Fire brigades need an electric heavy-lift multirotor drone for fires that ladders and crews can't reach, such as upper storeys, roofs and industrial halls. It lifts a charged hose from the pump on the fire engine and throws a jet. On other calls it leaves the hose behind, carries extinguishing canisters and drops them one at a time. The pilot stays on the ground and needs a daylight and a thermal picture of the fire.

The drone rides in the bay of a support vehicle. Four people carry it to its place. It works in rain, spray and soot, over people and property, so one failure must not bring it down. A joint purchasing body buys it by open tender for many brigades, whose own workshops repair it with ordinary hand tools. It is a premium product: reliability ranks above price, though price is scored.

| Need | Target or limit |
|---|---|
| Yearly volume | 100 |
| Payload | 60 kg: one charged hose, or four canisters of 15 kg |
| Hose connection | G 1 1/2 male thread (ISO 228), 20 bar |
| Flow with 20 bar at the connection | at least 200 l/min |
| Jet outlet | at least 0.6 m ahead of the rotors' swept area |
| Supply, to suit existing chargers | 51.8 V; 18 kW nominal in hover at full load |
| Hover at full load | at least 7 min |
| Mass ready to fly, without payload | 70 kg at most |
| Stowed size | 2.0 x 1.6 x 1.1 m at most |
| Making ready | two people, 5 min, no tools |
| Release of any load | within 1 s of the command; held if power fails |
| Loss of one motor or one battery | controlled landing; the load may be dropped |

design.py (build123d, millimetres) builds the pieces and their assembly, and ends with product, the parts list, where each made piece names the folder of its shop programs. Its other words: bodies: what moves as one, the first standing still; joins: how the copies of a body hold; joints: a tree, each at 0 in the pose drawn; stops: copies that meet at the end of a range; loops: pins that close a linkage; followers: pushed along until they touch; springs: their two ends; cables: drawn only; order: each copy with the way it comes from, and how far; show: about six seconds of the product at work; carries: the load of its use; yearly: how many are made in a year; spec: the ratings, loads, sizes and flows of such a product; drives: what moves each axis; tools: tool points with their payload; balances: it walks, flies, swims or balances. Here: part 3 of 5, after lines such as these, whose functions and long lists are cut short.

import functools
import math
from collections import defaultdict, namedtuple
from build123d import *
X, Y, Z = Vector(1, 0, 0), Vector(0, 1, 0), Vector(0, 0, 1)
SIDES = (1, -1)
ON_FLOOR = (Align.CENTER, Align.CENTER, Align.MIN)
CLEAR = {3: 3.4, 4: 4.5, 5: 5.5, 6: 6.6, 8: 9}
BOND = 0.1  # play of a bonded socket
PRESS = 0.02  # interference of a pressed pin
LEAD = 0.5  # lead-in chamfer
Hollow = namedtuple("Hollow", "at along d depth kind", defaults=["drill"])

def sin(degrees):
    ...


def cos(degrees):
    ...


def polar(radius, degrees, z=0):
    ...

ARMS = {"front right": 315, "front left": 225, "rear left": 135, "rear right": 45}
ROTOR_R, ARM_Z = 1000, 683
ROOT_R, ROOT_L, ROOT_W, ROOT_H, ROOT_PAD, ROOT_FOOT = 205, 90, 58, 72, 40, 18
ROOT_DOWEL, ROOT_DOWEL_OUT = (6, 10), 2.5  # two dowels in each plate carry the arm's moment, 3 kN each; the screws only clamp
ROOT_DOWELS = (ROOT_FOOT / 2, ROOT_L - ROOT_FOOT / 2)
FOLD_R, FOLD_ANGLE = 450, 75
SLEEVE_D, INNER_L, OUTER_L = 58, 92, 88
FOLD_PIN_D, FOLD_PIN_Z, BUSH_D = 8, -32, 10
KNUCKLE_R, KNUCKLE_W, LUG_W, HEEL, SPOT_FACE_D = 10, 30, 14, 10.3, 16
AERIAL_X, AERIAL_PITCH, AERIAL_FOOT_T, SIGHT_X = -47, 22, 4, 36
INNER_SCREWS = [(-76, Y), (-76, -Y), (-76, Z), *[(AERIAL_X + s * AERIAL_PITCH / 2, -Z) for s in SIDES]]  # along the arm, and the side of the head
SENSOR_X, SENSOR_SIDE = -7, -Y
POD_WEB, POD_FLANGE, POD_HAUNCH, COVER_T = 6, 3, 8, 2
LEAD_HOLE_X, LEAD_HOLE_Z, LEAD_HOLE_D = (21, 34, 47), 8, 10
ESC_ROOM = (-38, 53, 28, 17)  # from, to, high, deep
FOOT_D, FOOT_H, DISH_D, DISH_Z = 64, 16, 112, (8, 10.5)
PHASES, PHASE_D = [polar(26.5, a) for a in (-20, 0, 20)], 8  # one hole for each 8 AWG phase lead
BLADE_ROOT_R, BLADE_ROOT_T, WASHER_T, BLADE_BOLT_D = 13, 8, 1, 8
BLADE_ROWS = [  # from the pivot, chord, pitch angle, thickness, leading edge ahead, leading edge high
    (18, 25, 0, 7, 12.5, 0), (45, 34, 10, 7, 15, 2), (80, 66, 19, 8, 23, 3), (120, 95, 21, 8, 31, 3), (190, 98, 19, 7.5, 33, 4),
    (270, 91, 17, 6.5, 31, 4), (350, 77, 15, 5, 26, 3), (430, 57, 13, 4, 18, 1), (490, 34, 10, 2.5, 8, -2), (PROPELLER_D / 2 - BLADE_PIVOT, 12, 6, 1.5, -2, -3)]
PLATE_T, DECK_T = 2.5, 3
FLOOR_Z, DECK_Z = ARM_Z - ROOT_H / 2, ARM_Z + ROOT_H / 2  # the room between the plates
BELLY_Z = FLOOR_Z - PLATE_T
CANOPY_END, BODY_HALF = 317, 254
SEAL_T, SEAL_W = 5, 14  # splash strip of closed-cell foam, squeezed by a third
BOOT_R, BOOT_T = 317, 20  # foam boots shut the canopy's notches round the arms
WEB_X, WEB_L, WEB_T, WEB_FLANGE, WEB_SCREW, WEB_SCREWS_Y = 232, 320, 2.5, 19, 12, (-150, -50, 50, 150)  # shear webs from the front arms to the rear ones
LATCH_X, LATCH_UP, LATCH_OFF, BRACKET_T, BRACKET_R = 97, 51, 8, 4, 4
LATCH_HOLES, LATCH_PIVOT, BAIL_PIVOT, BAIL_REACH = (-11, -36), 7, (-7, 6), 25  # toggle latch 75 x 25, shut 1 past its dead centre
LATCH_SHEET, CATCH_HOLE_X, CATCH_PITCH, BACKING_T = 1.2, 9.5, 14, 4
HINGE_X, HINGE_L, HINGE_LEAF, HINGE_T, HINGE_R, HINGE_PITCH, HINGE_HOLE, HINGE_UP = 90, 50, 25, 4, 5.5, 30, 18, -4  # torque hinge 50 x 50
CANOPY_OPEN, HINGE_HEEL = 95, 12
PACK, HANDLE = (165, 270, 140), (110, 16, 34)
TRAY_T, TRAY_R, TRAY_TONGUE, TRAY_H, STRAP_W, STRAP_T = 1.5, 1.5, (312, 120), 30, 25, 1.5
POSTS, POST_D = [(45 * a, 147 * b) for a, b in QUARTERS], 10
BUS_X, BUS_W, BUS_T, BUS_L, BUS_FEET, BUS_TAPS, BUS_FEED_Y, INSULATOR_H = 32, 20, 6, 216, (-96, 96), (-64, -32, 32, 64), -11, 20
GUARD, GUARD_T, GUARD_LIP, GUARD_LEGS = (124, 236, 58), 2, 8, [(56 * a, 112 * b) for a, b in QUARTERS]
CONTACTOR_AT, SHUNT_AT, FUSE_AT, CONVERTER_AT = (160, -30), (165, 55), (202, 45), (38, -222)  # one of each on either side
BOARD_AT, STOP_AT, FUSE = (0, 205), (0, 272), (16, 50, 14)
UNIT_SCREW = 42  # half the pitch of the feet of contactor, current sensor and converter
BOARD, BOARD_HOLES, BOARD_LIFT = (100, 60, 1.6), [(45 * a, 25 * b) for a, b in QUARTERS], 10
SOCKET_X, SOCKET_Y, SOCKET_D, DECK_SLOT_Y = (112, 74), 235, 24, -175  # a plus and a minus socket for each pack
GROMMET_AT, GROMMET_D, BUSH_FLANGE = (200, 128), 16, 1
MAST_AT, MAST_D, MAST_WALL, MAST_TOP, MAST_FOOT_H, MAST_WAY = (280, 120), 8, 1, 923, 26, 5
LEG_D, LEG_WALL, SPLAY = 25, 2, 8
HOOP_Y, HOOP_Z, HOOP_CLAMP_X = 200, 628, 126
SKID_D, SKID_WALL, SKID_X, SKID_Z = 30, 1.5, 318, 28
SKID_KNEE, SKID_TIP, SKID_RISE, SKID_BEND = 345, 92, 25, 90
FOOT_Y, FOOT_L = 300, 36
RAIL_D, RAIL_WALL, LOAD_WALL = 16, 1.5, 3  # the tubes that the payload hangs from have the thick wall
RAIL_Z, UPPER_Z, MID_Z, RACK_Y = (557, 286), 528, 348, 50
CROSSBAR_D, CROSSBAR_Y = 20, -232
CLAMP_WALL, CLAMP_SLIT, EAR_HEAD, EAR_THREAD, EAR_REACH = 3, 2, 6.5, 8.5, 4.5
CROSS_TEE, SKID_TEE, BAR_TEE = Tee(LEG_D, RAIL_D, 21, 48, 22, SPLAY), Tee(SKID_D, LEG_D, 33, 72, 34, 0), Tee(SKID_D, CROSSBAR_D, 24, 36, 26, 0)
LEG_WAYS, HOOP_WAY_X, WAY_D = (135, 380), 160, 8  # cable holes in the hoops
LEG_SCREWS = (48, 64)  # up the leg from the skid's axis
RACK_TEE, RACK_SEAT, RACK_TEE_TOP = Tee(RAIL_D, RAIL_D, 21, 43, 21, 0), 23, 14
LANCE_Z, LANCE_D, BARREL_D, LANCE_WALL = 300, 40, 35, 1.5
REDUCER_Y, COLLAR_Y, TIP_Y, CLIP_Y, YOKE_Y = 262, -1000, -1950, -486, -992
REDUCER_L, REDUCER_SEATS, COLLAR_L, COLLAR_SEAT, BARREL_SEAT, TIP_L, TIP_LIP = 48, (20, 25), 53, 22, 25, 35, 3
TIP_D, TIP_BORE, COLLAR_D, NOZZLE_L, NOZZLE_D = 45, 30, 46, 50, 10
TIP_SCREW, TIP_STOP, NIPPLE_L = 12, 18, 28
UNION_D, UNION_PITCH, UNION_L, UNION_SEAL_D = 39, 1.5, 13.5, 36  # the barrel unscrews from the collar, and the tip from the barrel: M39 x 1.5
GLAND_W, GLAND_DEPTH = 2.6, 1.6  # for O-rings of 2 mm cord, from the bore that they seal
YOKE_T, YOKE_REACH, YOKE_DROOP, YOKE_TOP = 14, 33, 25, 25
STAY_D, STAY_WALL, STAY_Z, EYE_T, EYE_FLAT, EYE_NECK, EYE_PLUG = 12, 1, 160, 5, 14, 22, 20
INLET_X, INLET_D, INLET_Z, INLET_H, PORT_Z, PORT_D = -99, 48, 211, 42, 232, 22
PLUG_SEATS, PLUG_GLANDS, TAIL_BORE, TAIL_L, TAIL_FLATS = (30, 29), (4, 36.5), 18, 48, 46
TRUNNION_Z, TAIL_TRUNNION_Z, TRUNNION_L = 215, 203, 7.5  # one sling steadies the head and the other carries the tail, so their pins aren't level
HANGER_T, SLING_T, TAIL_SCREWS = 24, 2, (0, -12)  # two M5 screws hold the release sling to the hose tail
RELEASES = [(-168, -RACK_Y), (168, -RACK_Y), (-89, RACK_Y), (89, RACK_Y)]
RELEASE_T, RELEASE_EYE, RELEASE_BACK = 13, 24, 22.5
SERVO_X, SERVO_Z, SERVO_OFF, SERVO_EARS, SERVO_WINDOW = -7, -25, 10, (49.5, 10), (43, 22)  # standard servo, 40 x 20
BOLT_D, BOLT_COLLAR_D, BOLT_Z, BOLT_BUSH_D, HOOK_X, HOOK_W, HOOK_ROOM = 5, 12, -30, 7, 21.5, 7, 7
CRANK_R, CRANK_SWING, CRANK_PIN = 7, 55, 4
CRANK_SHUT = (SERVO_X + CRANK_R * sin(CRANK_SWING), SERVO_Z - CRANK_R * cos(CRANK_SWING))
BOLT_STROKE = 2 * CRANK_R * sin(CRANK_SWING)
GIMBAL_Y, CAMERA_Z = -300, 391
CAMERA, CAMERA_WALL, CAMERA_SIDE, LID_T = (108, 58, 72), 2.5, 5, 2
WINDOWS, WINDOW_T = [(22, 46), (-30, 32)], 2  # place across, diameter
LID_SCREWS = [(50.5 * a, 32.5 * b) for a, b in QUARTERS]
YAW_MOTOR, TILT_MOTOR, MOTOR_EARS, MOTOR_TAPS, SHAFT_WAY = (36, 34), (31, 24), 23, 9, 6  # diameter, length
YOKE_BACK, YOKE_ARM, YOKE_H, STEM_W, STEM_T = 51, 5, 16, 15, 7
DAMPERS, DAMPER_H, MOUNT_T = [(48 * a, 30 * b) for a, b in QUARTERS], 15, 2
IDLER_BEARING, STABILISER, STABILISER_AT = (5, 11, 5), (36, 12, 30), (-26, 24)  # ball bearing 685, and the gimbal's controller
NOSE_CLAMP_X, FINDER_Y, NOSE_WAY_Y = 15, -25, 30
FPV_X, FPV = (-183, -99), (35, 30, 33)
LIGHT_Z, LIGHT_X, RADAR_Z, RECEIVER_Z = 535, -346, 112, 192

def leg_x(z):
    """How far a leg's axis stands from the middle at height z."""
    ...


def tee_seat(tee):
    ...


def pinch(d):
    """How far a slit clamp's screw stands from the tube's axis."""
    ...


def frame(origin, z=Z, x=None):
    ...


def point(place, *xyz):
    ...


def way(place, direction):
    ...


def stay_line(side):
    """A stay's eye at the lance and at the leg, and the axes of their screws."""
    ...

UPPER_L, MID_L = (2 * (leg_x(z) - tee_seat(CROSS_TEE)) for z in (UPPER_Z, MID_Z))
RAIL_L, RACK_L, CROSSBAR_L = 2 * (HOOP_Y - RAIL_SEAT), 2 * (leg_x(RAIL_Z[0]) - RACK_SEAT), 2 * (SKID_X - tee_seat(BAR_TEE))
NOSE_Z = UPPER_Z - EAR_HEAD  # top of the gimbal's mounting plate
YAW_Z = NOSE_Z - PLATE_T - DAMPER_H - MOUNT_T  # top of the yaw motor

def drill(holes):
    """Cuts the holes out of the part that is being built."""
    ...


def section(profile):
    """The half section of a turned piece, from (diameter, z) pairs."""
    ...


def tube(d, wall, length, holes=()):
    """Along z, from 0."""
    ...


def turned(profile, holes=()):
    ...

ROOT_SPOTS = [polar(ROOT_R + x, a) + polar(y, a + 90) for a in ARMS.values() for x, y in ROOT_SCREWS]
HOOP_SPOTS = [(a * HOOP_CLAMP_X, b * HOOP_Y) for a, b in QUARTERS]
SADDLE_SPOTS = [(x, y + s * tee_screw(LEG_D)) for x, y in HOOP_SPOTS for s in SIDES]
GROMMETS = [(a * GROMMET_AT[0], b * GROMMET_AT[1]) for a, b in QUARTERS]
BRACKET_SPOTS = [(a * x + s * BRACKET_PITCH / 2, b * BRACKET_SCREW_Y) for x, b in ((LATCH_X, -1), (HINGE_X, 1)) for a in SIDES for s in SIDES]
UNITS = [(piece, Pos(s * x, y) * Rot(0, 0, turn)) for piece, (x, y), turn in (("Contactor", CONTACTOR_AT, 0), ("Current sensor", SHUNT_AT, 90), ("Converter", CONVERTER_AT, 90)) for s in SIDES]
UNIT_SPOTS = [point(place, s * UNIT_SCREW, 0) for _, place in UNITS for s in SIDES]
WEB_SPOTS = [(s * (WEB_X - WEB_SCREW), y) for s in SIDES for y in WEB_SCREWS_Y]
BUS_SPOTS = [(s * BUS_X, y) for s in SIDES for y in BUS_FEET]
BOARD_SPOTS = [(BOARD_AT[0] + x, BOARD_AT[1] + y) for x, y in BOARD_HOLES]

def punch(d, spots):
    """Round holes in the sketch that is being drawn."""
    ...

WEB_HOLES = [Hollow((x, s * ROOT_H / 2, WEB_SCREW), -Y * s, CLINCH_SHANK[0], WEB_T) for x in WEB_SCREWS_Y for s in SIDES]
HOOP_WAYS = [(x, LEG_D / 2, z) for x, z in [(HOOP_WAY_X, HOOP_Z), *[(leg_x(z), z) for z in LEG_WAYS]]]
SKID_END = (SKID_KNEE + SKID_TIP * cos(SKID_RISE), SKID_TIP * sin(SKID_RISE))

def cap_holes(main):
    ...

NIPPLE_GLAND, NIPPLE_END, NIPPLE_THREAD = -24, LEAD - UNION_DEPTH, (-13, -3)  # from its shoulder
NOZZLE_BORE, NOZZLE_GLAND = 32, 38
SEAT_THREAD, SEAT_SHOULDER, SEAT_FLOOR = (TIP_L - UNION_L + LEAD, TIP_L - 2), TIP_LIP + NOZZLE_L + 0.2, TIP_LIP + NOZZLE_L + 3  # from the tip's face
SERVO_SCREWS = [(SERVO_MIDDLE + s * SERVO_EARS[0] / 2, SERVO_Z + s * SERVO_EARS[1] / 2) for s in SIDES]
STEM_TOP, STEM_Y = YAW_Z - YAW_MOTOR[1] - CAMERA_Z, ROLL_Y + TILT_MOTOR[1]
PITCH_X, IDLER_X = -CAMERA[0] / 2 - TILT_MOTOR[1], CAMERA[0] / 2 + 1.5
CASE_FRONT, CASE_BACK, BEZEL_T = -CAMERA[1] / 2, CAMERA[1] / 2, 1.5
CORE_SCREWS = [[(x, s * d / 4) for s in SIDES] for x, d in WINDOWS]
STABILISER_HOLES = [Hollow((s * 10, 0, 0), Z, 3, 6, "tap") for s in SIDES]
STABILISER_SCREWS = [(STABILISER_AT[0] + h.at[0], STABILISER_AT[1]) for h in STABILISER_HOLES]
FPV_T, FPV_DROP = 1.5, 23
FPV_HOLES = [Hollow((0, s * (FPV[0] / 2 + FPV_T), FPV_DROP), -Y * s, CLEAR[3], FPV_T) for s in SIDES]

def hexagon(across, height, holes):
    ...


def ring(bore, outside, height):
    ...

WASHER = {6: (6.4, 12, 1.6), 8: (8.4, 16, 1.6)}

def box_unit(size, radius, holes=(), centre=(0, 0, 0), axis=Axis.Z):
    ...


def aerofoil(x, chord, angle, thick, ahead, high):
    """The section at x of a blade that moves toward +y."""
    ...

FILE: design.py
@functools.cache
def make_ccw_blade():
    with BuildPart() as blade:
        add(Solid.make_loft([aerofoil(*row) for row in BLADE_ROWS]))
        with BuildSketch():
            Circle(BLADE_ROOT_R)
            Rectangle(BLADE_ROWS[0][0] + 5, 2 * BLADE_ROOT_R, align=(Align.MIN, Align.CENTER))
            Circle(4.05, mode=Mode.SUBTRACT)
        extrude(amount=BLADE_ROOT_T / 2, both=True)
    return blade.part


def make_cw_blade():
    with BuildPart() as blade:
        add(make_ccw_blade().mirror(Plane.XZ))
    return blade.part


def make_blade_washer():
    return ring(8.4, 2 * BLADE_ROOT_R, WASHER_T)


SOCKET_IN = POD_FLANGE + 3


def make_speed_controller():
    """The bare power stage, its transistors against the housing's floor. Its sockets reach into the pod, and are plugged from the open end."""
    length, middle = ESC_ROOM[1] - ESC_ROOM[0] - 4, (ESC_ROOM[0] + ESC_ROOM[1]) / 2
    with BuildPart() as unit:
        with Locations((middle, 0, ESC_ROOM[3] - 4)):
            Box(length, ESC_ROOM[2] - 2, 2)
            with GridLocations(13, 12, 6, 2), Locations((0, 0, 2.5)):
                Box(10, 9, 3)
        with Locations(*[(x, 0, ESC_ROOM[3] - 9.5) for x in (-28, -16, -4)]):  # capacitors
            Cylinder(5, 22, rotation=(90, 0, 0))
        with Locations(*[(x, s * LEAD_HOLE_Z, -SOCKET_IN) for x in LEAD_HOLE_X for s in SIDES]):  # three phases, plus, minus and signal
            Cylinder(3.9, SOCKET_IN + ESC_ROOM[3] - 5, align=ON_FLOOR)
    return unit.part


def make_battery():
    with BuildPart() as pack:
        Box(*PACK, align=ON_FLOOR)
        fillet(pack.edges().filter_by(Axis.Z), 8)
        with Locations((-45, PACK[1] / 2, PACK[2] - 25)):  # outlet of the leads
            Box(36, 12, 18)
        with BuildSketch(Plane.XZ):  # handle; the strap runs under it
            with Locations((0, PACK[2])):
                RectangleRounded(HANDLE[0], 2 * HANDLE[2], 14)
                RectangleRounded(HANDLE[0] - 12, 2 * HANDLE[2] - 12, 8, mode=Mode.SUBTRACT)
        extrude(amount=HANDLE[1] / 2, both=True)
    return pack.part


def make_battery_strap():
    low, high = -DECK_T - TRAY_T, PACK[2]
    with BuildPart() as strap:
        with BuildSketch(Plane.YZ):
            with Locations((0, (low + high) / 2)):
                RectangleRounded(PACK[1] + 2 * STRAP_T, high - low + 2 * STRAP_T, STRAP_T)
                Rectangle(PACK[1], high - low, mode=Mode.SUBTRACT)
        extrude(amount=STRAP_W / 2, both=True)
        with Locations((0, -40, high)):  # cam buckle
            Box(STRAP_W + 6, 36, 10, align=ON_FLOOR)
    return strap.part


def make_battery_socket():
    return turned([(0, -22), (SOCKET_D, -22), (SOCKET_D, 0), (32, 0), (32, 10), (20, 10), (20, -4), (0, -4)])


SOCKET_NUT_T = 4


def make_socket_nut():
    return hexagon(30, SOCKET_NUT_T, [Hollow((0, 0, 0), Z, SOCKET_D, SOCKET_NUT_T)])


def make_battery_plug():
    return turned([(0, -4), (20, -4), (20, 10), (26, 10), (26, 34), (22, 40), (0, 40)])


UNIT_HOLES = [Hollow((s * UNIT_SCREW, 0, 0), Z, 4, 7, "tap") for s in SIDES]
TERMINAL_X, CONTACTOR_H, SHUNT_H = 14, 46, 22


def footed_unit(width, height, terminals):
    with BuildPart() as unit:
        with BuildSketch():
            RectangleRounded(2 * UNIT_SCREW + 12, 20, 5)
        extrude(amount=7)
        with BuildSketch():
            RectangleRounded(2 * UNIT_SCREW - 16, width, 10)
        extrude(amount=height)
        for x in terminals:
            with Locations((x, 0, height)):
                Cylinder(6, 6, align=ON_FLOOR)
        drill(UNIT_HOLES)
    return unit.part


def make_contactor():
    return footed_unit(46, CONTACTOR_H, (TERMINAL_X, -TERMINAL_X))


def make_current_sensor():
    return footed_unit(30, SHUNT_H, (TERMINAL_X, -TERMINAL_X))


def make_converter():
    return footed_unit(56, 24, ())


def make_fuse_holder():
    return box_unit(FUSE, 3, centre=(0, 0, FUSE[2] / 2))


INSULATOR_HOLES = [Hollow((0, 0, 0), Z, 5, 8, "tap"), Hollow((0, 0, INSULATOR_H), -Z, 5, 8, "tap")]
STANDOFF_HOLES = [Hollow((0, 0, 0), Z, 3, BOARD_LIFT, "tap")]
DAMPER_HOLES = [Hollow((0, 0, 0), Z, 4, 5, "tap"), Hollow((0, 0, DAMPER_H), -Z, 4, 5, "tap")]
LUG_T, LUG_REACH, MAIN_LUG_T, MAIN_LUG_REACH, MAIN_LUG_D = 2.5, 26, 3.5, 36, 14


def make_bus_insulator():
    return hexagon(19, INSULATOR_H, INSULATOR_HOLES)


def make_board_standoff():
    return hexagon(5.5, BOARD_LIFT, STANDOFF_HOLES)


def make_cable_lug():
    with BuildPart() as lug:
        with BuildSketch():
            with Locations((4, 0)):
                SlotOverall(22, 14)
            Circle(3.2, mode=Mode.SUBTRACT)
        extrude(amount=LUG_T)
        with Locations((11, 0, 0)):
            Box(LUG_REACH - 11, 14, 8, align=(Align.MIN, Align.CENTER, Align.MIN))
    return lug.part


def make_main_lug():
    with BuildPart() as lug:
        with BuildSketch():
            with Locations((4, 0)):
                RectangleRounded(27, 18, 4)
            Circle(4.2, mode=Mode.SUBTRACT)
        extrude(amount=MAIN_LUG_T)
        with BuildSketch(Plane.YZ.offset(13)):
            with Locations((0, MAIN_LUG_D / 2 + 0.2)):
                Circle(MAIN_LUG_D / 2)
        extrude(amount=MAIN_LUG_REACH - 13)
    return lug.part


def make_stop_button():
    return turned([(0, -16), (16, -16), (16, 0), (22, 0), (22, 5), (14, 5), (14, 9), (30, 9), (30, 15), (22, 19), (0, 19)])


def make_stop_contact():
    return turned([(16, 0), (24, 0), (24, 30), (0, 30), (0, 15), (16, 15)])


def snap_bush(hole, wall, bore, rim=3):
    """Its flange bears on z = 0, and its barb catches behind the wall."""
    return turned([(bore, -wall - 1.5), (hole - 0.6, -wall - 1.5), (hole + 0.8, -wall), (hole, -wall), (hole, 0), (hole + rim, 0), (hole + rim, BUSH_FLANGE), (bore, BUSH_FLANGE)])


def make_pod_grommet():
    return snap_bush(LEAD_HOLE_D, POD_FLANGE, 8, 2)


def make_mast_grommet():
    return snap_bush(MAST_WAY, PLATE_T, 3)


def make_hoop_grommet():
    return snap_bush(WAY_D, LEG_WALL + 1, 6.6)


def cable_sleeve(hole, length, bore, rim):
    tight = hole + 2 * PRESS
    return turned([(bore, -length), (tight - LEAD, -length), (tight, LEAD - length), (tight, 0), (hole + rim, 0), (hole + rim, BUSH_FLANGE), (bore, BUSH_FLANGE)])


def make_lead_sleeve():
    return cable_sleeve(PHASE_D, POD_WEB + FOOT_H, 6.8, 1)


def make_gimbal_sleeve():
    return cable_sleeve(SHAFT_WAY, YOKE_ARM, 4.6, 3)


def make_grommet():
    return turned([(12, -2), (GROMMET_D, -2), (GROMMET_D + 1.4, 0), (GROMMET_D, 0), (GROMMET_D, PLATE_T), (20, PLATE_T), (20, PLATE_T + 2), (12, PLATE_T + 2)])


PILOT, RADIO, PAD_T, LAMP = (92, 50, 30), (100, 48, 22), 4, (46, 14, 17)


def socketed_unit(size, sockets):
    """A box that stands on z = 0, with a row of keyed sockets in its rear face."""
    with BuildPart() as unit:
        Box(*size, align=ON_FLOOR)
        fillet(unit.edges().filter_by(Axis.Z), 4)
        with Locations((0, size[1] / 2, size[2] / 2)), GridLocations(13, 0, sockets, 1):
            Box(10, 4, 6)
    return unit.part


def make_flight_controller():
    return socketed_unit(PILOT, 6)


def make_damping_pad():
    return box_unit((PILOT[0], PILOT[1], PAD_T), 4, centre=(0, 0, PAD_T / 2))


def make_radio():
    return socketed_unit(RADIO, 7)


def make_status_lamp():
    return socketed_unit(LAMP, 1)


def make_antenna_puck():
    with BuildPart() as puck:
        revolve(section([(MAST_D + BOND, -12), (11, -12), (14, -5), (22, -1), (57, -1), (57, 18), (0, 18), (0, 0), (MAST_D + BOND, 0)]), Axis.Z)
        fillet(puck.edges().filter_by(GeomType.CIRCLE).sort_by(SortBy.RADIUS)[-2:], 4)
    return puck.part


def make_whip_aerial():
    return turned([(0, -10), (5, -10), (5, 0), (9, 0), (9, 5), (4.5, 8), (4, 66), (0, 66)])


def make_slanting_aerial():
    """Its saddle lies along the sleeve, so that it can't lean toward the blades."""
    with BuildPart() as aerial:
        with BuildSketch(Plane.XY.offset(AERIAL_FOOT_T)):
            SlotCenterToCenter(AERIAL_PITCH, 10, rotation=90)
            punch(CLEAR[4], [(0, s * AERIAL_PITCH / 2) for s in SIDES])
        extrude(amount=-AERIAL_FOOT_T - 1)
        with Locations((0, 0, -SLEEVE_D / 2)):
            Cylinder(SLEEVE_D / 2, 2 * AERIAL_PITCH, rotation=(90, 0, 0), mode=Mode.SUBTRACT)
        with Locations(frame((0, 0, 2.5), (sin(29), 0, cos(29)))):
            Cylinder(2.8, 94, align=ON_FLOOR)
    return aerial.part


LATCH_WIDE, LATCH_TOP, BAIL_WIRE = 17, 15, 3
SAFETY_X, SAFETY_W, SAFETY_T, SAFETY_H, SAFETY_BARB, SAFETY_ANGLE = -25, 6, 0.4, 19, 1.1, 6  # the safety catch, a spring tongue that snaps through the shut lever


def make_latch_base():
    wide = LATCH_WIDE - 2 * LATCH_SHEET - 0.3
    with BuildPart() as base:
        with Locations((-18.5, 0, 0)):
            Box(47, wide, LATCH_SHEET, align=ON_FLOOR)
        with GridLocations(0, wide - LATCH_SHEET, 1, 2):  # ears
            Box(9, LATCH_SHEET, LATCH_PIVOT + 3, align=ON_FLOOR)
        with Locations((0, 0, LATCH_PIVOT)):
            Cylinder(1.5, LATCH_WIDE + 1, rotation=(90, 0, 0))
        drill([Hollow((x, 0, 0), Z, 4.3, LATCH_SHEET) for x in LATCH_HOLES])
    return base.part


def make_safety_catch():
    with BuildPart() as tongue:
        with BuildSketch(Plane.XZ.shift_origin((SAFETY_X, 0, 0))):
            Polygon((-SAFETY_T, LATCH_SHEET), (0, LATCH_SHEET), (0, LATCH_TOP + 0.1), (SAFETY_BARB, LATCH_TOP + 0.1), (0, SAFETY_H), (-SAFETY_T, SAFETY_H), align=None)
        extrude(amount=SAFETY_W / 2, both=True)
    return tongue.part


def make_latch_lever():
    top = LATCH_TOP
    with BuildPart() as lever:
        with BuildSketch(Plane.XZ):
            Polygon((-10, 3), (2, 3), (5, 6), (5, 11), (1, top), (-40, top), (-47, top + 2.4), (-47, top + 1.2), (-40, top - 2.4), align=None)
        extrude(amount=LATCH_WIDE / 2, both=True)
        with Locations((-17, 0, 0)):
            Box(46, LATCH_WIDE - 2 * LATCH_SHEET, top - LATCH_SHEET, align=ON_FLOOR, mode=Mode.SUBTRACT)
        with Locations((3, 0, 0)):
            Box(8, LATCH_WIDE - 2 * LATCH_SHEET, 2 * top, align=ON_FLOOR, mode=Mode.SUBTRACT)
        with Locations((SAFETY_X + 0.3, 0, 0)):
            Box(SAFETY_W, SAFETY_W + 1, 2 * top, align=(Align.MAX, Align.CENTER, Align.MIN), mode=Mode.SUBTRACT)
        drill([Hollow((x, LATCH_WIDE, z), -Y, BAIL_WIRE + 0.1, 2 * LATCH_WIDE) for x, z in ((0, LATCH_PIVOT), BAIL_PIVOT)])
    return lever.part


def make_latch_bail():
    (x, z), end, y = BAIL_PIVOT, BAIL_REACH + BAIL_WIRE / 2 + 0.08, 11
    with BuildPart() as bail:
        with BuildLine() as path:
            FilletPolyline((x, -7.3, z), (x, -y, z), (end, -y, z), (end, y, z), (x, y, z), (x, 7.3, z), radius=2)
        with BuildSketch(Plane((x, -7.3, z), z_dir=-Y)):
            Circle(BAIL_WIRE / 2)
        sweep(path=path.wire())
    return bail.part


def make_catch_plate():
    z = BAIL_PIVOT[1]
    with BuildPart() as catch:
        Box(15, 25, LATCH_SHEET, align=(Align.MIN, Align.CENTER, Align.MIN))
        with BuildSketch(Plane.XZ):
            Polygon((-LATCH_SHEET, 0), (0, 0), (0, z + 1.2), (1.2, z + 3), (0.2, z + 3.7), (-LATCH_SHEET, z + 1.6), align=None)
        extrude(amount=6.25, both=True)
        with BuildSketch(Plane.XZ):  # this ramp lifts the freed bail above the hook
            Polygon((3.5, 0), (15, 0), (15, z + 4.5), (11.5, z + 4.5), (3.5, LATCH_SHEET), align=None)
        extrude(amount=3, both=True)
        drill([Hollow((CATCH_HOLE_X, s * CATCH_PITCH / 2, 0), Z, 4.3, LATCH_SHEET) for s in SIDES])
    return catch.part


def hinge_leaf(side, knuckles):
    with BuildPart() as leaf:
        with Locations((side * (HINGE_LEAF + HINGE_R) / 2, 0, 0)):
            Box(HINGE_LEAF - HINGE_R, HINGE_L, HINGE_T, align=ON_FLOOR)
        for y, length in knuckles:
            with Locations((0, y, HINGE_R)):
                Cylinder(HINGE_R - 0.5, length, rotation=(90, 0, 0))
            with Locations((side * 4, y, 1)):
                Box(5, length, HINGE_T - 1, align=ON_FLOOR)
        drill([Hollow((side * HINGE_HOLE, s * HINGE_PITCH / 2, 0), Z, CLEAR[4], HINGE_T) for s in SIDES])
    return leaf.part


def make_fixed_leaf():
    with BuildPart() as leaf:
        add(hinge_leaf(-1, [(-18, 14), (18, 14)]))
        Box(2 * HINGE_HEEL + 2, 22, 4 * HINGE_R, mode=Mode.SUBTRACT)
        with Locations((0, 0, HINGE_R)):
            Cylinder(2.5, HINGE_L - 2, rotation=(90, 0, 0))
    return leaf.part


def make_moving_leaf():
    with BuildPart() as leaf:
        add(hinge_leaf(1, [(0, 21.6)]))
        with Locations(Location((0, 0, HINGE_R), (0, CANOPY_OPEN - math.degrees(math.asin(HINGE_R / HINGE_HEEL)), 0))):  # this heel stops on the bracket
            Box(HINGE_HEEL, 21.6, 3, align=(Align.MAX, Align.CENTER, Align.MIN))
        drill([Hollow((0, HINGE_L / 2, HINGE_R), -Y, 5, HINGE_L)])
    return leaf.part


def make_skid_foot():
    with BuildPart() as foot:
        add(ring(SKID_D - 0.4, 2 * SKID_Z, FOOT_L))
        fillet(foot.edges().filter_by(GeomType.CIRCLE).sort_by(SortBy.RADIUS)[-2:], 5)
    return foot.part


LANCE_FROM, BARREL_FROM = REDUCER_Y - REDUCER_L + REDUCER_SEATS[1], COLLAR_Y - COLLAR_L - NIPPLE_L + BARREL_SEAT
LANCE_L, BARREL_L = LANCE_FROM - COLLAR_Y + COLLAR_SEAT, BARREL_FROM - TIP_Y - SEAT_FLOOR


def make_lance():
    return tube(LANCE_D, LANCE_WALL, LANCE_L)


def make_barrel():
    return tube(BARREL_D, LANCE_WALL, BARREL_L)


def make_o_ring(bore):
    """Stretched into a gland, for that bore."""
    with BuildPart() as seal:
        Torus(bore / 2 - GLAND_DEPTH + 1, 1)
    return seal.part


TAIL_SPACER_L = TRUNNION_L + (INLET_D - TAIL_FLATS) / 2


def make_trunnion_spacer():
    return ring(4.3, 8, TRUNNION_L)


def make_tail_spacer():
    return ring(5.3, 10, TAIL_SPACER_L)


def make_bolt_bush(length):
    return ring(BOLT_D, BOLT_BUSH_D, length)


SERVO_EAR_T, SPLINE_D, SPLINE_TOP = 2.5, 5.9, 15.4
SPLINE_HOLES = [Hollow((0, 0, SPLINE_TOP), -Z, 3, 5.2, "tap")]
ARM_SEAT, ARM_FLOOR = RELEASE_BACK + SERVO_EAR_T - SPLINE_TOP, 1.6  # the spline's end in the release's coordinates, and the arm's thickness over it


def make_servo_case():
    with BuildPart() as case:
        with Locations((-SERVO_OFF, 0, 0)):
            with Locations((0, 0, -26.7)):
                Box(40.4, 20, 36.7, align=ON_FLOOR)
            Box(54.5, 20, SERVO_EAR_T, align=ON_FLOOR)
            with GridLocations(*SERVO_EARS, 2, 2):
                Hole(2.2)
        with Locations((0, 0, 10)):
            Cylinder(6.5, 1.6, align=ON_FLOOR)
        drill([Hollow((0, 0, 11.6), -Z, SPLINE_D + 0.1, 2)])
    return case.part


def make_servo_output():
    return turned([(0, 9.6), (SPLINE_D, 9.6), (SPLINE_D, SPLINE_TOP), (0, SPLINE_TOP)], SPLINE_HOLES)


def make_servo_arm():
    """In the release's coordinates, shut."""
    with BuildPart() as arm:
        with BuildSketch(Plane.XZ.offset(-ARM_SEAT - 0.9)):
            SlotCenterPoint(((SERVO_X + CRANK_SHUT[0]) / 2, (SERVO_Z + CRANK_SHUT[1]) / 2), CRANK_SHUT, 7)
        extrude(amount=2.5)
        with Locations(frame((SERVO_X, ARM_SEAT - ARM_FLOOR, SERVO_Z), Y)):
            Cylinder(4.5, 4.5, align=ON_FLOOR)
        with Locations(frame((CRANK_SHUT[0], ARM_SEAT, CRANK_SHUT[1]), -Y)):
            Cylinder(CRANK_PIN / 2, ARM_SEAT - 2.4, align=ON_FLOOR)
        drill([Hollow((SERVO_X, ARM_SEAT, SERVO_Z), Y, SPLINE_D, 3), Hollow((SERVO_X, ARM_SEAT, SERVO_Z), -Y, 3.2, ARM_FLOOR)])
    return arm.part


GIMBAL_TAPS = [Hollow(polar(MOTOR_TAPS, 90 * k), Z, 3, 6, "tap") for k in range(4)]
EAR_T = 2.5


def gimbal_stator(d, length):
    return turned([(9.06, 0), (d - 2, 0), (d, 1), (d, 0.55 * length), (9.06, 0.55 * length)], GIMBAL_TAPS)


def gimbal_rotor(d, length):
    with BuildPart() as rotor:
        revolve(section([(SHAFT_WAY, 1), (9, 1), (9, 0.55 * length + 0.4), (d - 3, 0.55 * length + 0.4), (d - 3, length), (SHAFT_WAY, length)]), Axis.Z)
        with BuildSketch(Plane.XY.offset(length)):
            SlotCenterToCenter(2 * MOTOR_EARS, 9, rotation=90)
            punch(CLEAR[3], [(0, s * MOTOR_EARS) for s in SIDES])
            Circle(SHAFT_WAY / 2, mode=Mode.SUBTRACT)
        extrude(amount=-EAR_T)
    return rotor.part


def make_yaw_stator():
    return gimbal_stator(*YAW_MOTOR)


def make_yaw_rotor():
    return gimbal_rotor(*YAW_MOTOR)


def make_tilt_stator():
    return gimbal_stator(*TILT_MOTOR)


def make_tilt_rotor():
    return gimbal_rotor(*TILT_MOTOR)


def make_damper():
    return turned([(0, 0), (15, 0), (15, 2), (12, DAMPER_H / 2), (15, DAMPER_H - 2), (15, DAMPER_H), (0, DAMPER_H)], DAMPER_HOLES)


def core_holes(d):
    return [Hollow((0, s * d / 4, 0), Z, 3, 6, "tap") for s in SIDES]


def camera_core(d):
    """It stands on the lid and looks up z."""
    with BuildPart() as core:
        Box(d - 4, d - 4, 34, align=ON_FLOOR)
        Cylinder(d / 2 - 3, CAMERA[1] - CAMERA_WALL, align=ON_FLOOR)
        drill(core_holes(d))
    return core.part


def make_zoom_camera():
    return camera_core(WINDOWS[0][1])


def make_thermal_camera():
    return camera_core(WINDOWS[1][1])


def make_gimbal_controller():
    return box_unit(STABILISER, 2, STABILISER_HOLES, (0, 0, STABILISER[2] / 2))


def window(d):
    return turned([(0, 0), (d, 0), (d, WINDOW_T), (0, WINDOW_T)])


def make_zoom_window():
    return window(WINDOWS[0][1])


def make_thermal_window():
    return window(WINDOWS[1][1])


FINDER = (46, 30, 40)

FINDER_HOLES = [Hollow((s * 12, 0, 0), Z, 3, 6, "tap") for s in SIDES]
FPV_TAPS = [Hollow((s * FPV[0] / 2, 0, 0), -X * s, 3, 6, "tap") for s in SIDES]


def make_range_finder():
    return box_unit(FINDER, 7, FINDER_HOLES, (0, 0, FINDER[2] / 2), Axis.Y)


def make_view_camera():
    with BuildPart() as camera:
        add(box_unit(FPV, 3, FPV_TAPS, axis=Axis.Y))
        with Locations(frame((0, -FPV[1] / 2, 0), -Y)):
            Cylinder(9, 5, align=ON_FLOOR)
    return camera.part


def lugged_unit(size, centre):
    """A box whose lug lies on a clamp's ear; the origin is the screw's place on that ear."""
    with BuildPart() as unit:
        add(box_unit(size, 3, centre=centre, axis=Axis.Y))
        with BuildSketch(Plane.XZ):
            SlotCenterPoint((centre[0] / 2, 0), (0, 0), 8)
            Circle(CLEAR[4] / 2, mode=Mode.SUBTRACT)
        extrude(amount=3)
    return unit.part


LIGHT, LIGHT_OFF, RADAR, RADAR_OFF, RECEIVER, RECEIVER_OFF = (48, 30, 98), (-37, 0, -14), (32, 26, 43), (23, 0, 1), (27, 20, 40), (-22, 0, -9)


def make_work_light():
    with BuildPart() as light:
        add(lugged_unit(LIGHT, LIGHT_OFF))
        with Locations(frame(Vector(LIGHT_OFF) - Y * LIGHT[1] / 2 - X * 4, -Y, X)), GridLocations(15, 15, 2, 6):
            Cylinder(4.5, 5, mode=Mode.SUBTRACT)
    return light.part


def make_height_radar():
    with BuildPart() as radar:
        add(lugged_unit(RADAR, RADAR_OFF))
        with Locations(Vector(RADAR_OFF) + Z * RADAR[2] / 2):
            Cone(4, 2, 12, align=ON_FLOOR)
            Cylinder(2, 36, align=ON_FLOOR)
    return radar.part


def make_receiver():
    return lugged_unit(RECEIVER, RECEIVER_OFF)


# ---- Where each copy lies, how it comes in, and what holds it ----
PLACES, BODIES = defaultdict(list), defaultdict(list, frame=[])
ORDER, JOINS, JOINTS, STOPS, LOOPS, SPRINGS, DRIVES, CABLES, TOOLS, FOLLOWERS = ([] for _ in range(10))
HERE = Location()


def copy_of(piece, place, body):
    PLACES[piece].append(place)
    BODIES[body].append(name := f"{piece}-{len(PLACES[piece])}")
    return name


def put(steps, piece, *places, come=Z, travel=40, body="frame", **how):
    """One step of assembly; `come` is the side that the copies come from, in the first one's own coordinates."""
    names = [copy_of(piece, place, body) for place in places]
    steps.append({"put": names, **(how or {"from": way(places[0], come), "travel": travel})})
    return names if len(names) > 1 else names[0]


def put_unit(steps, parts, place, come=Z, travel=40, **how):
    """The parts of one bought unit, each with its body, go in together."""
    names = [copy_of(piece, place, body) for piece, body in parts]
    steps.append({"put": names, **(how or {"from": way(place, come), "travel": travel})})
    return names


def put_group(steps, name, inner, come=Z, travel=100, **how):
    steps += [{"group": name, "steps": inner}, {"put": [f"@{name}"], **(how or {"from": come, "travel": travel})}]


def fasten(steps, piece, place, spots, out, body="frame"):
    """Screws or nuts that bear at `spots` and face `out`, in the coordinates of `place`."""
    length = piece.rpartition("x")[2]
    return put(steps, piece, *[place * frame(p, out) for p in spots], travel=int(length) + 2 if length.isdigit() else 12, body=body)


def join(how, first, *others):
    JOINS.extend([first, other, how] for other in others)


def joint(name, on, place, at, axis, kind="hinge", **more):
    JOINTS.append({"name": name, "type": kind, "on": on, "moves": name, "at": point(place, Vector(at)), "axis": way(place, axis), **more})


def stop(name, at, *between):
    STOPS.append({"joint": name, "at": at, "between": between})


def drive(name, by, rated, peak, speed):
    DRIVES.append({"joint": name, "by": by, "rated": rated, "peak": peak, "speed": speed, "brake": False})


def arm_place(bearing, radius=0):
    return Rot(0, 0, bearing) * Pos(radius, 0, ARM_Z)


def along_arm(place):
    return place * frame((0, 0, 0), X, Y)


def leg_place(side, y, z, ears):
    """On a leg, for a slit clamp whose ears point outward (1) or inward (-1), with the screw's head toward y's side."""
    out = Vector(side * cos(SPLAY), 0, sin(SPLAY)) * ears
    return frame((side * leg_x(z), y, z), out.cross(Y * math.copysign(1, y)), out)


def up_leg(side):
    return Vector(-side * sin(SPLAY), 0, cos(SPLAY))


def pinch_screw(steps, place, d, under=0, body="frame"):
    return fasten(steps, "Cap screw M4x20" if under > 3 else "Cap screw M4x16", place, [(pinch(d), EAR_HEAD + under, 0)], Y, body)


def cap_tee(steps, tee, tee_copy, place, cap_piece, clamped):
    under = place * Rot(tee.lean, 0, 0) * Rot(0, 180, 0)
    cap = put(steps, cap_piece, under, travel=20)
    fasten(steps, "Cap screw M4x20", under, [h.at for h in cap_holes(tee.main)], Z)
    join("clamp", clamped, tee_copy, cap)


def lay_roots(steps):
    for name, bearing in ARMS.items():
        root, block_at, fold = [], arm_place(bearing, ROOT_R), arm_place(bearing, FOLD_R)
        block = put(root, "Root block", block_at)
        for s in SIDES:
            pins = [block_at * frame((x, 0, s * (ROOT_H / 2 + ROOT_DOWEL_OUT - ROOT_DOWEL[1])), Z * s) for x in ROOT_DOWELS]
            join("press", block, *put(root, "Root dowel", *pins, travel=12))
        carbon = put(root, "Root tube", along_arm(block_at), travel=ROOT_L + 5)
        fasten(root, "Cap screw M5x65", block_at, [(ROOT_L / 2, ROOT_W / 2, 0)], Y)
        fasten(root, "Lock nut M5", block_at, [(ROOT_L / 2, -ROOT_W / 2, 0)], -Y)
        boot = put(root, "Arm boot", along_arm(arm_place(bearing, BOOT_R)), travel=FOLD_R - BOOT_R)
        sleeve = put(root, "Inner sleeve", fold, come=X, travel=INNER_L)
        if "front" in name:
            lean = Y * math.copysign(1, cos(bearing))  # outward and to the rear, 50 clear of the lower blades
            put(root, "Slanting aerial", fold * frame((AERIAL_X, 0, -SLEEVE_D / 2), -Z, lean), travel=10)
        for x, side in INNER_SCREWS:
            under = AERIAL_FOOT_T * (side == -Z and "front" in name)
            fasten(root, f"Button screw M4x{6 + under}", fold, [X * x + side * (SLEEVE_D / 2 + under)], side)
        join("glue", sleeve, carbon, put(root, "Fold sensor", fold, come=SENSOR_SIDE, travel=10),
             put(root, "Friction washer", fold * frame((0, LUG_W / 2, FOLD_PIN_Z), Y, X), come=X, travel=25))
        join("glue", carbon, block, boot)
        put_group(steps, f"{name} root", root)
    fasten(steps, "Button screw M5x10", Pos(0, 0, BELLY_Z), ROOT_SPOTS, -Z)


def lay_busbar(steps, pole):
    """The plus bar (1) lies on the right. The near pack's lug lies under each bar, the far pack's on it."""
    parts, washer = [], WASHER[8][2]
    bar = Pos(pole * BUS_X, 0, FLOOR_Z + INSULATOR_H) * Rot(0, 0, 90 - 90 * pole)
    name, feed = put(parts, "Busbar", bar), bar * Pos(0, BUS_FEED_Y)
    for face in (feed * frame((0, 0, BUS_T), Z, -X), feed * frame((0, 0, 0), -Z, X)):
        put(parts, "Main lug", face, travel=10)
        put(parts, "Washer M8", face * Pos(0, 0, MAIN_LUG_T), travel=10)
    fasten(parts, "Cap screw M8x25", feed, [(0, 0, BUS_T + MAIN_LUG_T + washer)], Z)
    fasten(parts, "Lock nut M8", feed, [(0, 0, -MAIN_LUG_T - washer)], -Z)
    put_group(steps, f"{name} with lugs", parts)


def lay_electrics(steps):
    floor, belly = Pos(0, 0, FLOOR_Z), Pos(0, 0, BELLY_Z)
    put(steps, "Frame post", *[floor * Pos(p) for p in POSTS])
    put(steps, "Bus insulator", *[floor * Pos(p) for p in BUS_SPOTS])
    fasten(steps, "Button screw M5x10", belly, POSTS + BUS_SPOTS, -Z)
    for pole in SIDES:
        lay_busbar(steps, pole)
    bus = floor * Pos(0, 0, INSULATOR_H + BUS_T)
    fasten(steps, "Button screw M5x12", bus, BUS_SPOTS, Z)
    taps = [(s * BUS_X, y) for s in SIDES for y in BUS_TAPS]  # the outer lugs point to the right arms, the inner ones to the left arms
    put(steps, "Cable lug", *[bus * Pos(x, y) * Rot(0, 0, 0 if abs(y) == BUS_TAPS[-1] else 180) for x, y in taps])
    fasten(steps, "Washer M6", bus * Pos(0, 0, LUG_T), taps, Z)
    fasten(steps, "Button screw M6x10", bus * Pos(0, 0, LUG_T + WASHER[6][2]), taps, Z)
    guard = []
    join("press", put(guard, "Busbar guard", floor), *put(guard, "Insert", *[floor * frame(p, -Z) for p in GUARD_LEGS], travel=10))
    put_group(steps, "guard", guard)
    for piece, place in UNITS:
        put(steps, piece, floor * place, travel=80)
    fasten(steps, "Button screw M4x8", belly, UNIT_SPOTS, -Z)
    fasten(steps, "Button screw M4x10", belly, GUARD_LEGS, -Z)
    join("glue", "Lower plate-1", *put(steps, "Fuse holder", *[floor * Pos(s * FUSE_AT[0], FUSE_AT[1]) for s in SIDES], travel=80))
    for s in SIDES:
        web, web_at = [], frame((s * WEB_X, 0, ARM_Z), -X * s, Y)
        sheet = put(web, "Shear web", web_at)
        join("press", sheet, *[put(web, "Clinch nut", web_at * frame(Vector(h.at) + h.along * WEB_T, h.along), travel=10) for h in WEB_HOLES])
        put_group(steps, f"shear web {len(PLACES['Shear web'])}", web, travel=80)
    fasten(steps, "Button screw M4x8", belly, WEB_SPOTS, -Z)
    put(steps, "Board standoff", *[floor * Pos(p) for p in BOARD_SPOTS])
    fasten(steps, "Button screw M3x6", belly, BOARD_SPOTS, -Z)
    put(steps, "Payload board", floor * Pos(*BOARD_AT, BOARD_LIFT), travel=80)
    fasten(steps, "Button screw M3x6", floor * Pos(0, 0, BOARD_LIFT + BOARD[2]), BOARD_SPOTS, Z)
    put(steps, "Stop button", belly * frame(STOP_AT, -Z), travel=20)
    put(steps, "Stop contact", floor * Pos(STOP_AT), travel=20)
    join("snap", "Lower plate-1", *put(steps, "Grommet", *[belly * Pos(p) for p in GROMMETS], travel=10))
    join("glue", "Lower plate-1", put(steps, "Status lamp", floor * Pos(0, SEAL_W + LAMP[1] / 2 + 0.5 - CANOPY_END)))
    latch_brackets = [Pos(s * LATCH_X, 0, BELLY_Z - BRACKET_T) * Rot(0, 0, 180) for s in SIDES]
    put(steps, "Latch bracket", *latch_brackets, come=Y)
    put(steps, "Hinge bracket", *[Pos(s * HINGE_X, 0, BELLY_Z) * Rot(0, 180, 0) for s in SIDES])
    fasten(steps, "Button screw M4x8", floor, BRACKET_SPOTS, Z)


def release_place(x, y, z):
    """Every hook points outward, away from the lance."""
    return Pos(x, y, z) * Rot(0, 0, 180 * (x < 0))


def lay_release(steps, name, place, sling_at=None):
    parts, unit, ears = [], [], RELEASE_BACK + SERVO_EAR_T
    body = put(parts, "Release body", place)
    join("press", body, put(parts, "Guide bush", place * frame((HOOK_X - HOOK_W / 2, 0, BOLT_Z), -X), travel=14),
         put(parts, "Cheek bush", place * frame((HOOK_X + HOOK_W / 2, 0, BOLT_Z), X), travel=10))
    if sling_at:
        link = put(parts, "Release sling", sling_at, come=-X, travel=20, body="hose")
    bolt = put(parts, "Release bolt", place * frame((CRANK_SHUT[0], 0, BOLT_Z), X), come=-Z, travel=60, body=f"{name} bolt")
    servo = put_unit(unit, [("Servo case", "frame"), ("Servo output", name)], place * frame((SERVO_X, ears, SERVO_Z), -Y, X), -Z, 25)
    join("press", servo[1], put(unit, "Servo arm", place, come=-Y, travel=12, body=name))  # it is splined, 25 teeth
    fasten(unit, "Button screw M3x6", place, [(SERVO_X, ARM_SEAT - ARM_FLOOR, SERVO_Z)], -Y, name)
    put_group(parts, f"{name} servo", unit, way(place, Y), 30)
    fasten(parts, "Cap screw M3x10", place, [(x, ears, z) for x, z in SERVO_SCREWS], Y)
    put_group(steps, name, parts, way(place, X), 300)
    put(steps, "Set screw M4x5", place * Pos(0, 0, RAIL_D / 2 + 5), travel=8)
    TOOLS.append({"on": body, "at": point(place, HOOK_X, 0, BOLT_Z), "payload_kg": 60 if sling_at else 15})  # the full hose, or one canister
    joint(name, "frame", place, (SERVO_X, 0, SERVO_Z), Y, range=[0, 2 * CRANK_SWING])
    joint(f"{name} bolt", "frame", place, (HOOK_X, 0, BOLT_Z), -X, "slide", range=[0, BOLT_STROKE])
    LOOPS.append({"between": [f"{name} bolt", name], "type": "slot", "along": Z, "at": point(place, CRANK_SHUT[0], 4, CRANK_SHUT[1]), "axis": Y})
    drive(name, servo, 1.7, 5, 300)
    if sling_at:  # once the bolt is drawn, the hose's weight pulls its tail out of the inlet head
        joint("hose", "frame", HERE, (INLET_X, HOOP_Y, INLET_Z), -Z, "slide", range=[0, INLET_H + 10], comes_out=True)
        FOLLOWERS.append({"joint": "hose", "between": [link, bolt], "toward": 1})


def lay_rails(steps, piece, z, hoops):
    rails = {}
    for side in SIDES:
        parts, ends = [], [leg_place(side, s * HOOP_Y, z, -s) for s in (-1, 1)]
        rail = rails[side] = put(parts, piece, frame((side * leg_x(z), -RAIL_L / 2, z), Y, Z))
        for end, hoop in zip(ends, hoops):
            tee = put(parts, "Rail tee", end, come=Y, travel=30)
            join("glue", tee, rail)
            join("clamp", tee, hoop)
        put_group(steps, f"{rail} with tees", parts, -up_leg(side), z)
        for end in ends:
            pinch_screw(steps, end, LEG_D)
    return rails


def cross_tube(steps, parts, tube_copy, y, z, hoop):
    """Closes a cross tube with its two tees, and clamps it to a hoop."""
    ends = [frame((s * leg_x(z), y, z), -X * s, -Y * s) for s in SIDES]
    tees = [put(parts, "Cross tee", end, come=-Z) for end in ends]
    join("glue", tube_copy, *tees)
    put_group(steps, f"{tube_copy} with tees", parts, -Z, z)
    for tee, end in zip(tees, ends):
        cap_tee(steps, CROSS_TEE, tee, end, "Leg cap", hoop)


def across(length, y, z):
    return frame((-length / 2, y, z), X, Y)


def tube_clamp_place(x):
    return frame((x, -HOOP_Y, UPPER_Z), X, -Y)


def hanger_place(y):
    return frame((0, y, LANCE_Z), Y, -Z)


def sling_place(side):
    return frame((INLET_X + side * (INLET_D / 2 + TRUNNION_L), HOOP_Y, TRUNNION_Z if side > 0 else TAIL_TRUNNION_Z), X * side, Z)


ACCESSORIES = [("Receiver", leg_place(1, -HOOP_Y, RECEIVER_Z, -1)), ("Height radar", leg_place(1, -HOOP_Y, RADAR_Z, 1))]
LIGHT_CLAMP = frame((LIGHT_X, HOOP_Y, LIGHT_Z), -X, -Z)
HOSE_RELEASE = release_place(sling_place(-1).position.X + HOOK_X - HOOK_W / 2 + 0.5, HOOP_Y, MID_Z)  # its sling hangs next to the bolt's guide


def lay_landing_frame(steps):
    saddles = put(steps, "Hoop saddle", *[Pos(*p, BELLY_Z) for p in HOOP_SPOTS], come=-Z)
    fasten(steps, "Button screw M4x8", Pos(0, 0, FLOOR_Z), SADDLE_SPOTS, Z)
    hoop_places = [Pos(0, -HOOP_Y), Pos(0, HOOP_Y) * Rot(0, 0, 180)]
    hoops = put(steps, "Hoop", *hoop_places, come=-Z)
    for spot, saddle in zip(HOOP_SPOTS, saddles):
        cap_at = frame((*spot, HOOP_Z), -Z, Y)
        cap = put(steps, "Leg cap", cap_at, travel=20)
        fasten(steps, "Cap screw M4x16", cap_at, [h.at for h in cap_holes(LEG_D)], Z)
        join("clamp", hoops[spot[1] > 0], saddle, cap)
    rails = lay_rails(steps, "Load rail", RAIL_Z[0], hoops)

    for y in (-RACK_Y, RACK_Y):
        parts = []
        rack = put(parts, "Rack tube", across(RACK_L, y, RAIL_Z[0]))
        for k, spot in enumerate(RELEASES):
            if spot[1] == y:
                lay_release(parts, f"release {k + 1}", release_place(*spot, RAIL_Z[0]))
        ends = {s: frame((s * leg_x(RAIL_Z[0]), y, RAIL_Z[0]), Z, -X * s) for s in SIDES}
        tees = {s: put(parts, "Rack tee", end, come=-X) for s, end in ends.items()}
        join("glue", rack, *tees.values())
        put_group(steps, f"{rack} with releases", parts, path=[[0, 0, 62], [600, 0, 0]])
        for s, end in ends.items():
            cap_tee(steps, RACK_TEE, tees[s], end, "Rail cap", rails[s])

    parts, tee_at = [], frame((-leg_x(LIGHT_Z), HOOP_Y, LIGHT_Z), -X, Y)
    tee = put(parts, "Cross tee", tee_at)
    stub = put(parts, "Light stub", tee_at * Pos(0, 0, tee_seat(CROSS_TEE)))
    join("glue", tee, stub)
    join("clamp", stub, put(parts, "Tube clamp", LIGHT_CLAMP))
    put(parts, "Work light", Pos(point(LIGHT_CLAMP, pinch(RAIL_D), EAR_HEAD, 0)), come=-Y)
    pinch_screw(parts, LIGHT_CLAMP, RAIL_D, 3)
    put_group(steps, "work light", parts, -X)
    cap_tee(steps, CROSS_TEE, tee, tee_at, "Leg cap", hoops[1])

    parts = []
    upper = put(parts, "Camera tube", across(UPPER_L, -HOOP_Y, UPPER_Z))
    for x in (NOSE_CLAMP_X, -NOSE_CLAMP_X, *FPV_X[::-1]):
        join("clamp", upper, put(parts, "Tube clamp", tube_clamp_place(x), come=-Z, travel=UPPER_L))
    cross_tube(steps, parts, upper, -HOOP_Y, UPPER_Z, hoops[0])
    for y, hoop in zip((-HOOP_Y, HOOP_Y), hoops):
        parts = []
        middle = put(parts, "Hose tube" if y > 0 else "Lance tube", across(MID_L, y, MID_Z))
        join("glue", middle, put(parts, "Lance hanger", hanger_place(y), come=Y, travel=MID_L))
        if y > 0:
            put(parts, "Fixed sling", sling_place(1), come=-Z, travel=MID_L)
            lay_release(parts, "hose release", HOSE_RELEASE, sling_place(-1))
        cross_tube(steps, parts, middle, y, MID_Z, hoop)
    lay_rails(steps, "Side rail", RAIL_Z[1], hoops)

    for place, side in ((ACCESSORIES[0][1], 1), (stay_line(1)[4], 1), (stay_line(-1)[4], -1), (ACCESSORIES[1][1], 1)):
        join("clamp", hoops[0], put(steps, "Leg clamp", place, come=way(place.inverse(), -up_leg(side)), travel=RECEIVER_Z))

    for hoop, place in zip(hoops, hoop_places):
        join("snap", hoop, *put(steps, "Hoop grommet", *[place * frame(spot, Y) for spot in HOOP_WAYS], travel=8))

    feet = []
    for y, hoop in zip((-HOOP_Y, HOOP_Y), hoops):
        for side in SIDES:
            place = frame((side * SKID_X, y, SKID_Z), up_leg(side), (side * cos(SPLAY), 0, sin(SPLAY)))
            feet.append((put(steps, "Skid tee", place, come=-Z, travel=60), place, side))
            join("glue", hoop, feet[-1][0])
            fasten(steps, "Copper screw M4x6", place, [(SKID_TEE.boss / 2, 0, up) for up in LEG_SCREWS], X)
    for piece, place in ACCESSORIES:
        put(steps, piece, Pos(point(place, pinch(LEG_D), EAR_HEAD, 0)), come=-Y)
        pinch_screw(steps, place, LEG_D, 3)
    base, skids = [], {}
    bar = put(base, "Crossbar", across(CROSSBAR_L, CROSSBAR_Y, SKID_Z))
    for side in SIDES:
        parts, place, tee_at = [], Pos(side * SKID_X, 0, SKID_Z), frame((side * SKID_X, CROSSBAR_Y, SKID_Z), -X * side, Z)
        tee = put(base, "Crossbar tee", tee_at, come=-Z)
        join("glue", tee, bar)
        skids[side] = put(parts, "Skid", place)
        for s in SIDES:
            join("press", skids[side], put(parts, "Skid foot", place * frame((0, s * (FOOT_Y - FOOT_L / 2), 0), Y * s), along=skids[side]))
            join("glue", skids[side], put(parts, "Skid plug", place * frame((0, s * SKID_END[0], SKID_END[1]), (0, s * cos(SKID_RISE), sin(SKID_RISE))), travel=20))
        put_group(base, f"{skids[side]} with feet", parts, X * side, 60)
        cap_tee(base, BAR_TEE, tee, tee_at, "Skid cap", skids[side])
    put_group(steps, "skids", base, -Z)
    for tee, place, side in feet:
        cap_tee(steps, SKID_TEE, tee, place, "Skid cap", skids[side])


def on_lance(y, toward=-Y):
    return frame((0, y, LANCE_Z), toward, Z)


def with_rings(steps, piece, place, glands, body="frame"):
    """A spigot, with an O-ring (bore, z) stretched into each of its glands."""
    name = put(steps, piece, place, body=body)
    for bore, z in glands:
        put(steps, f"O-ring {bore - 4}", place * Pos(0, 0, z + GLAND_W / 2), come=Z * math.copysign(1, z), travel=45, body=body)
    return name


def lay_lance(steps):
    lance = put(steps, "Lance", on_lance(LANCE_FROM), come=Y)
    for k, y in enumerate((-HOOP_Y, HOOP_Y), 1):
        cap_at = frame((0, y, LANCE_Z), -X, Z)
        join("clamp", lance, f"Lance hanger-{k}", put(steps, "Lance cap", cap_at, travel=30))
        fasten(steps, "Cap screw M4x20", cap_at, [h.at for h in cap_holes(LANCE_D)], Z)
    inlet, plug, mouth = [], [], Pos(INLET_X, HOOP_Y, INLET_Z)
    head = put(inlet, "Inlet head", mouth)
    port = put(inlet, "Inlet port", frame((INLET_X, HOOP_Y + INLET_D / 2, PORT_Z), Y), travel=15)
    elbow = put(inlet, "Inlet elbow", HERE, come=Y)
    reducer = put(inlet, "Lance reducer", on_lance(REDUCER_Y))
    join("weld", port, head, elbow)  # TIG, all round
    join("weld", elbow, reducer)
    put_group(steps, "inlet", inlet, Y)
    put(steps, "Trunnion spacer", sling_place(1) * Pos(0, 0, -TRUNNION_L), come=-X)
    fasten(steps, "Button screw M4x14", sling_place(1), [(0, 0, SLING_T)], Z)
    with_rings(plug, "Hose tail", mouth, zip(PLUG_SEATS, PLUG_GLANDS), "hose")
    put_group(steps, "hose tail", plug, -Z, 60)
    put(steps, "Tail spacer", *[sling_place(-1) * Pos(x, 0, -TAIL_SPACER_L) for x in TAIL_SCREWS], come=Y, body="hose")
    fasten(steps, "Button screw M5x18", sling_place(-1), [(x, 0, SLING_T) for x in TAIL_SCREWS], Z, "hose")
    clip = put(steps, "Stay clip", frame((0, CLIP_Y, LANCE_Z), -Y, X), travel=600)
    yoke_at = frame((0, YOKE_Y, LANCE_Z), -Y, X)
    yoke = put(steps, "Stay yoke", yoke_at, travel=50)
    put(steps, "Set screw M4x5", yoke_at * frame((0, YOKE_TOP, 0), Y), travel=8)
    join("glue", lance, reducer, clip, yoke, put(steps, "Lance collar", on_lance(COLLAR_Y)))
    front, insert, tip_at = [], [], on_lance(TIP_Y, Y)
    nipple = with_rings(front, "Barrel nipple", on_lance(COLLAR_Y - COLLAR_L), [(UNION_SEAL_D, NIPPLE_GLAND)])
    join("glue", put(front, "Barrel", on_lance(BARREL_FROM)), nipple, put(front, "Nozzle seat", tip_at, come=-Z))
    with_rings(insert, "Nozzle", tip_at * Pos(0, 0, TIP_LIP), [(NOZZLE_BORE, NOZZLE_GLAND)])
    put_group(front, "nozzle", insert, -Y, NOZZLE_L + 5)
    put(front, "Lance tip", tip_at, come=-Z)
    fasten(front, "Red screw M5x8", tip_at, [(TIP_D / 2, 0, TIP_SCREW)], X)
    put_group(steps, "barrel", front, -Y)
    for side in SIDES:
        start, lance_axis, end, leg_axis, clamp = stay_line(side)
        parts, run = [], (end - start).normalized()
        stay = put(parts, "Stay", frame(start + run * EYE_NECK, run))
        for at, toward, axis in ((start, run, lance_axis), (end, -run, leg_axis)):
            join("glue", stay, put(parts, "Stay eye", frame(at, toward, axis), come=-Z))
        put_group(steps, f"{stay} with eyes", parts, (lance_axis + leg_axis).normalized())
        fasten(steps, "Cap screw M4x12", HERE, [start + lance_axis * EYE_T / 2], lance_axis)
        pinch_screw(steps, clamp, LEG_D, EYE_T)


CAMERA_AT = Pos(0, GIMBAL_Y, CAMERA_Z)


def lay_gimbal(steps):
    parts, cores = [], []
    case = put(parts, "Camera case", CAMERA_AT, body="camera pitch")

    def line_way(piece, at, out, body):
        join("press", piece, put(parts, "Gimbal sleeve", CAMERA_AT * frame(at, out), travel=8, body=body))

    line_way(case, (CAMERA_SIDE - CAMERA[0] / 2, 0, 0), X, "camera pitch")
    lid_at = CAMERA_AT * frame((0, CASE_BACK, 0), -Y, X)
    put(cores, "Camera lid", lid_at * Pos(0, 0, -LID_T), body="camera pitch")
    for kind, (x, d), spots in zip(("Zoom", "Thermal"), WINDOWS, CORE_SCREWS):
        pane = CAMERA_AT * frame((x, CASE_FRONT - BEZEL_T + WINDOW_T + 0.5, 0), -Y)
        join("glue", case, put(parts, f"{kind} window", pane, travel=10, body="camera pitch"))
        put(cores, f"{kind} camera", lid_at * Pos(x, 0), body="camera pitch")
        fasten(cores, "Button screw M3x6", lid_at * Pos(0, 0, -LID_T), spots, -Z, "camera pitch")
    put(cores, "Gimbal controller", lid_at * Pos(STABILISER_AT), body="camera pitch")
    fasten(cores, "Button screw M3x6", lid_at * Pos(0, 0, -LID_T), STABILISER_SCREWS, -Z, "camera pitch")
    put_group(parts, "camera cores", cores, Y, 70)
    fasten(parts, "Button screw M3x8", lid_at * Pos(0, 0, -LID_T), LID_SCREWS, -Z, "camera pitch")

    def motor(name, on, kind, length, place, travel, torque):
        unit = put_unit(parts, [(f"{kind} stator", on), (f"{kind} rotor", name)], place, -Z)
        fasten(parts, "Button screw M3x8", place, [(0, s * MOTOR_EARS, length - EAR_T) for s in SIDES], -Z, name)
        joint(name, on, place, (0, 0, 0), Z, range=travel)
        drive(name, unit, torque, 2 * torque, 90)

    pitch_at = CAMERA_AT * frame((PITCH_X, 0, 0), X, Z)
    motor("camera pitch", "camera roll", "Tilt", TILT_MOTOR[1], pitch_at, [-25, 90], 0.1)
    yoke = put(parts, "Roll yoke", CAMERA_AT, come=Y, travel=70, body="camera roll")
    line_way(yoke, (PITCH_X - YOKE_ARM, 0, 0), -X, "camera roll")
    fasten(parts, "Button screw M3x10", pitch_at, [(0, s * MOTOR_TAPS, -YOKE_ARM) for s in SIDES], -Z, "camera roll")
    pin = put(parts, "Idler pin", CAMERA_AT * frame((CAMERA[0] / 2 - CAMERA_SIDE, 0, 0), X), travel=16, body="camera pitch")
    outer, inner = put_unit(parts, [("Idler outer ring", "camera roll"), ("Idler inner ring", "camera pitch")], CAMERA_AT * frame((IDLER_X, 0, 0), X), travel=12)
    join("press", pin, case, inner)
    join("press", yoke, outer)
    roll_at = CAMERA_AT * frame((0, STEM_Y, 0), -Y, Z)
    motor("camera roll", "camera yaw", "Tilt", TILT_MOTOR[1], roll_at, [-40, 40], 0.1)
    line_way(put(parts, "Yaw arm", CAMERA_AT, come=Y, travel=130, body="camera yaw"), (0, 0, STEM_TOP - STEM_T), -Z, "camera yaw")
    fasten(parts, "Button screw M3x12", roll_at, [(s * MOTOR_TAPS, 0, -STEM_T) for s in SIDES], -Z, "camera yaw")
    motor("camera yaw", "frame", "Yaw", YAW_MOTOR[1], frame((0, GIMBAL_Y, YAW_Z), -Z, X), [-90, 90], 0.2)

    lower, upper = Pos(0, GIMBAL_Y, YAW_Z), Pos(0, GIMBAL_Y, NOSE_Z - PLATE_T)
    put(parts, "Damper plate", lower)
    fasten(parts, "Button screw M3x6", lower, [(s * MOTOR_TAPS, 0, MOUNT_T) for s in SIDES], Z)
    put(parts, "Damper", *[lower * Pos(*p, MOUNT_T) for p in DAMPERS])
    fasten(parts, "Button screw M4x6", lower, DAMPERS, -Z)
    nose = []
    join("snap", put(nose, "Nose plate", upper), put(nose, "Grommet", upper * Pos(0, NOSE_WAY_Y), travel=10))
    put(nose, "Range finder", upper * Pos(0, FINDER_Y, PLATE_T))
    fasten(nose, "Button screw M3x6", upper, [(h.at[0], FINDER_Y) for h in FINDER_HOLES], -Z)
    put_group(parts, "nose plate", nose)
    fasten(parts, "Button screw M4x6", upper * Pos(0, 0, PLATE_T), DAMPERS, Z)
    put_group(steps, "gimbal", parts, -Y, 200)
    for s in SIDES:
        pinch_screw(steps, tube_clamp_place(s * NOSE_CLAMP_X), RAIL_D, PLATE_T)
    for x in FPV_X:
        place = frame(point(tube_clamp_place(x), pinch(RAIL_D), EAR_HEAD, 0), -Z, Y)
        put(steps, "Camera bracket", place)
        pinch_screw(steps, tube_clamp_place(x), RAIL_D, FPV_T)
        put(steps, "View camera", Pos(point(place, 0, 0, FPV_DROP)), come=-Y)
        for hole in FPV_HOLES:
            fasten(steps, "Button screw M3x6", place, [hole.at], -hole.along)
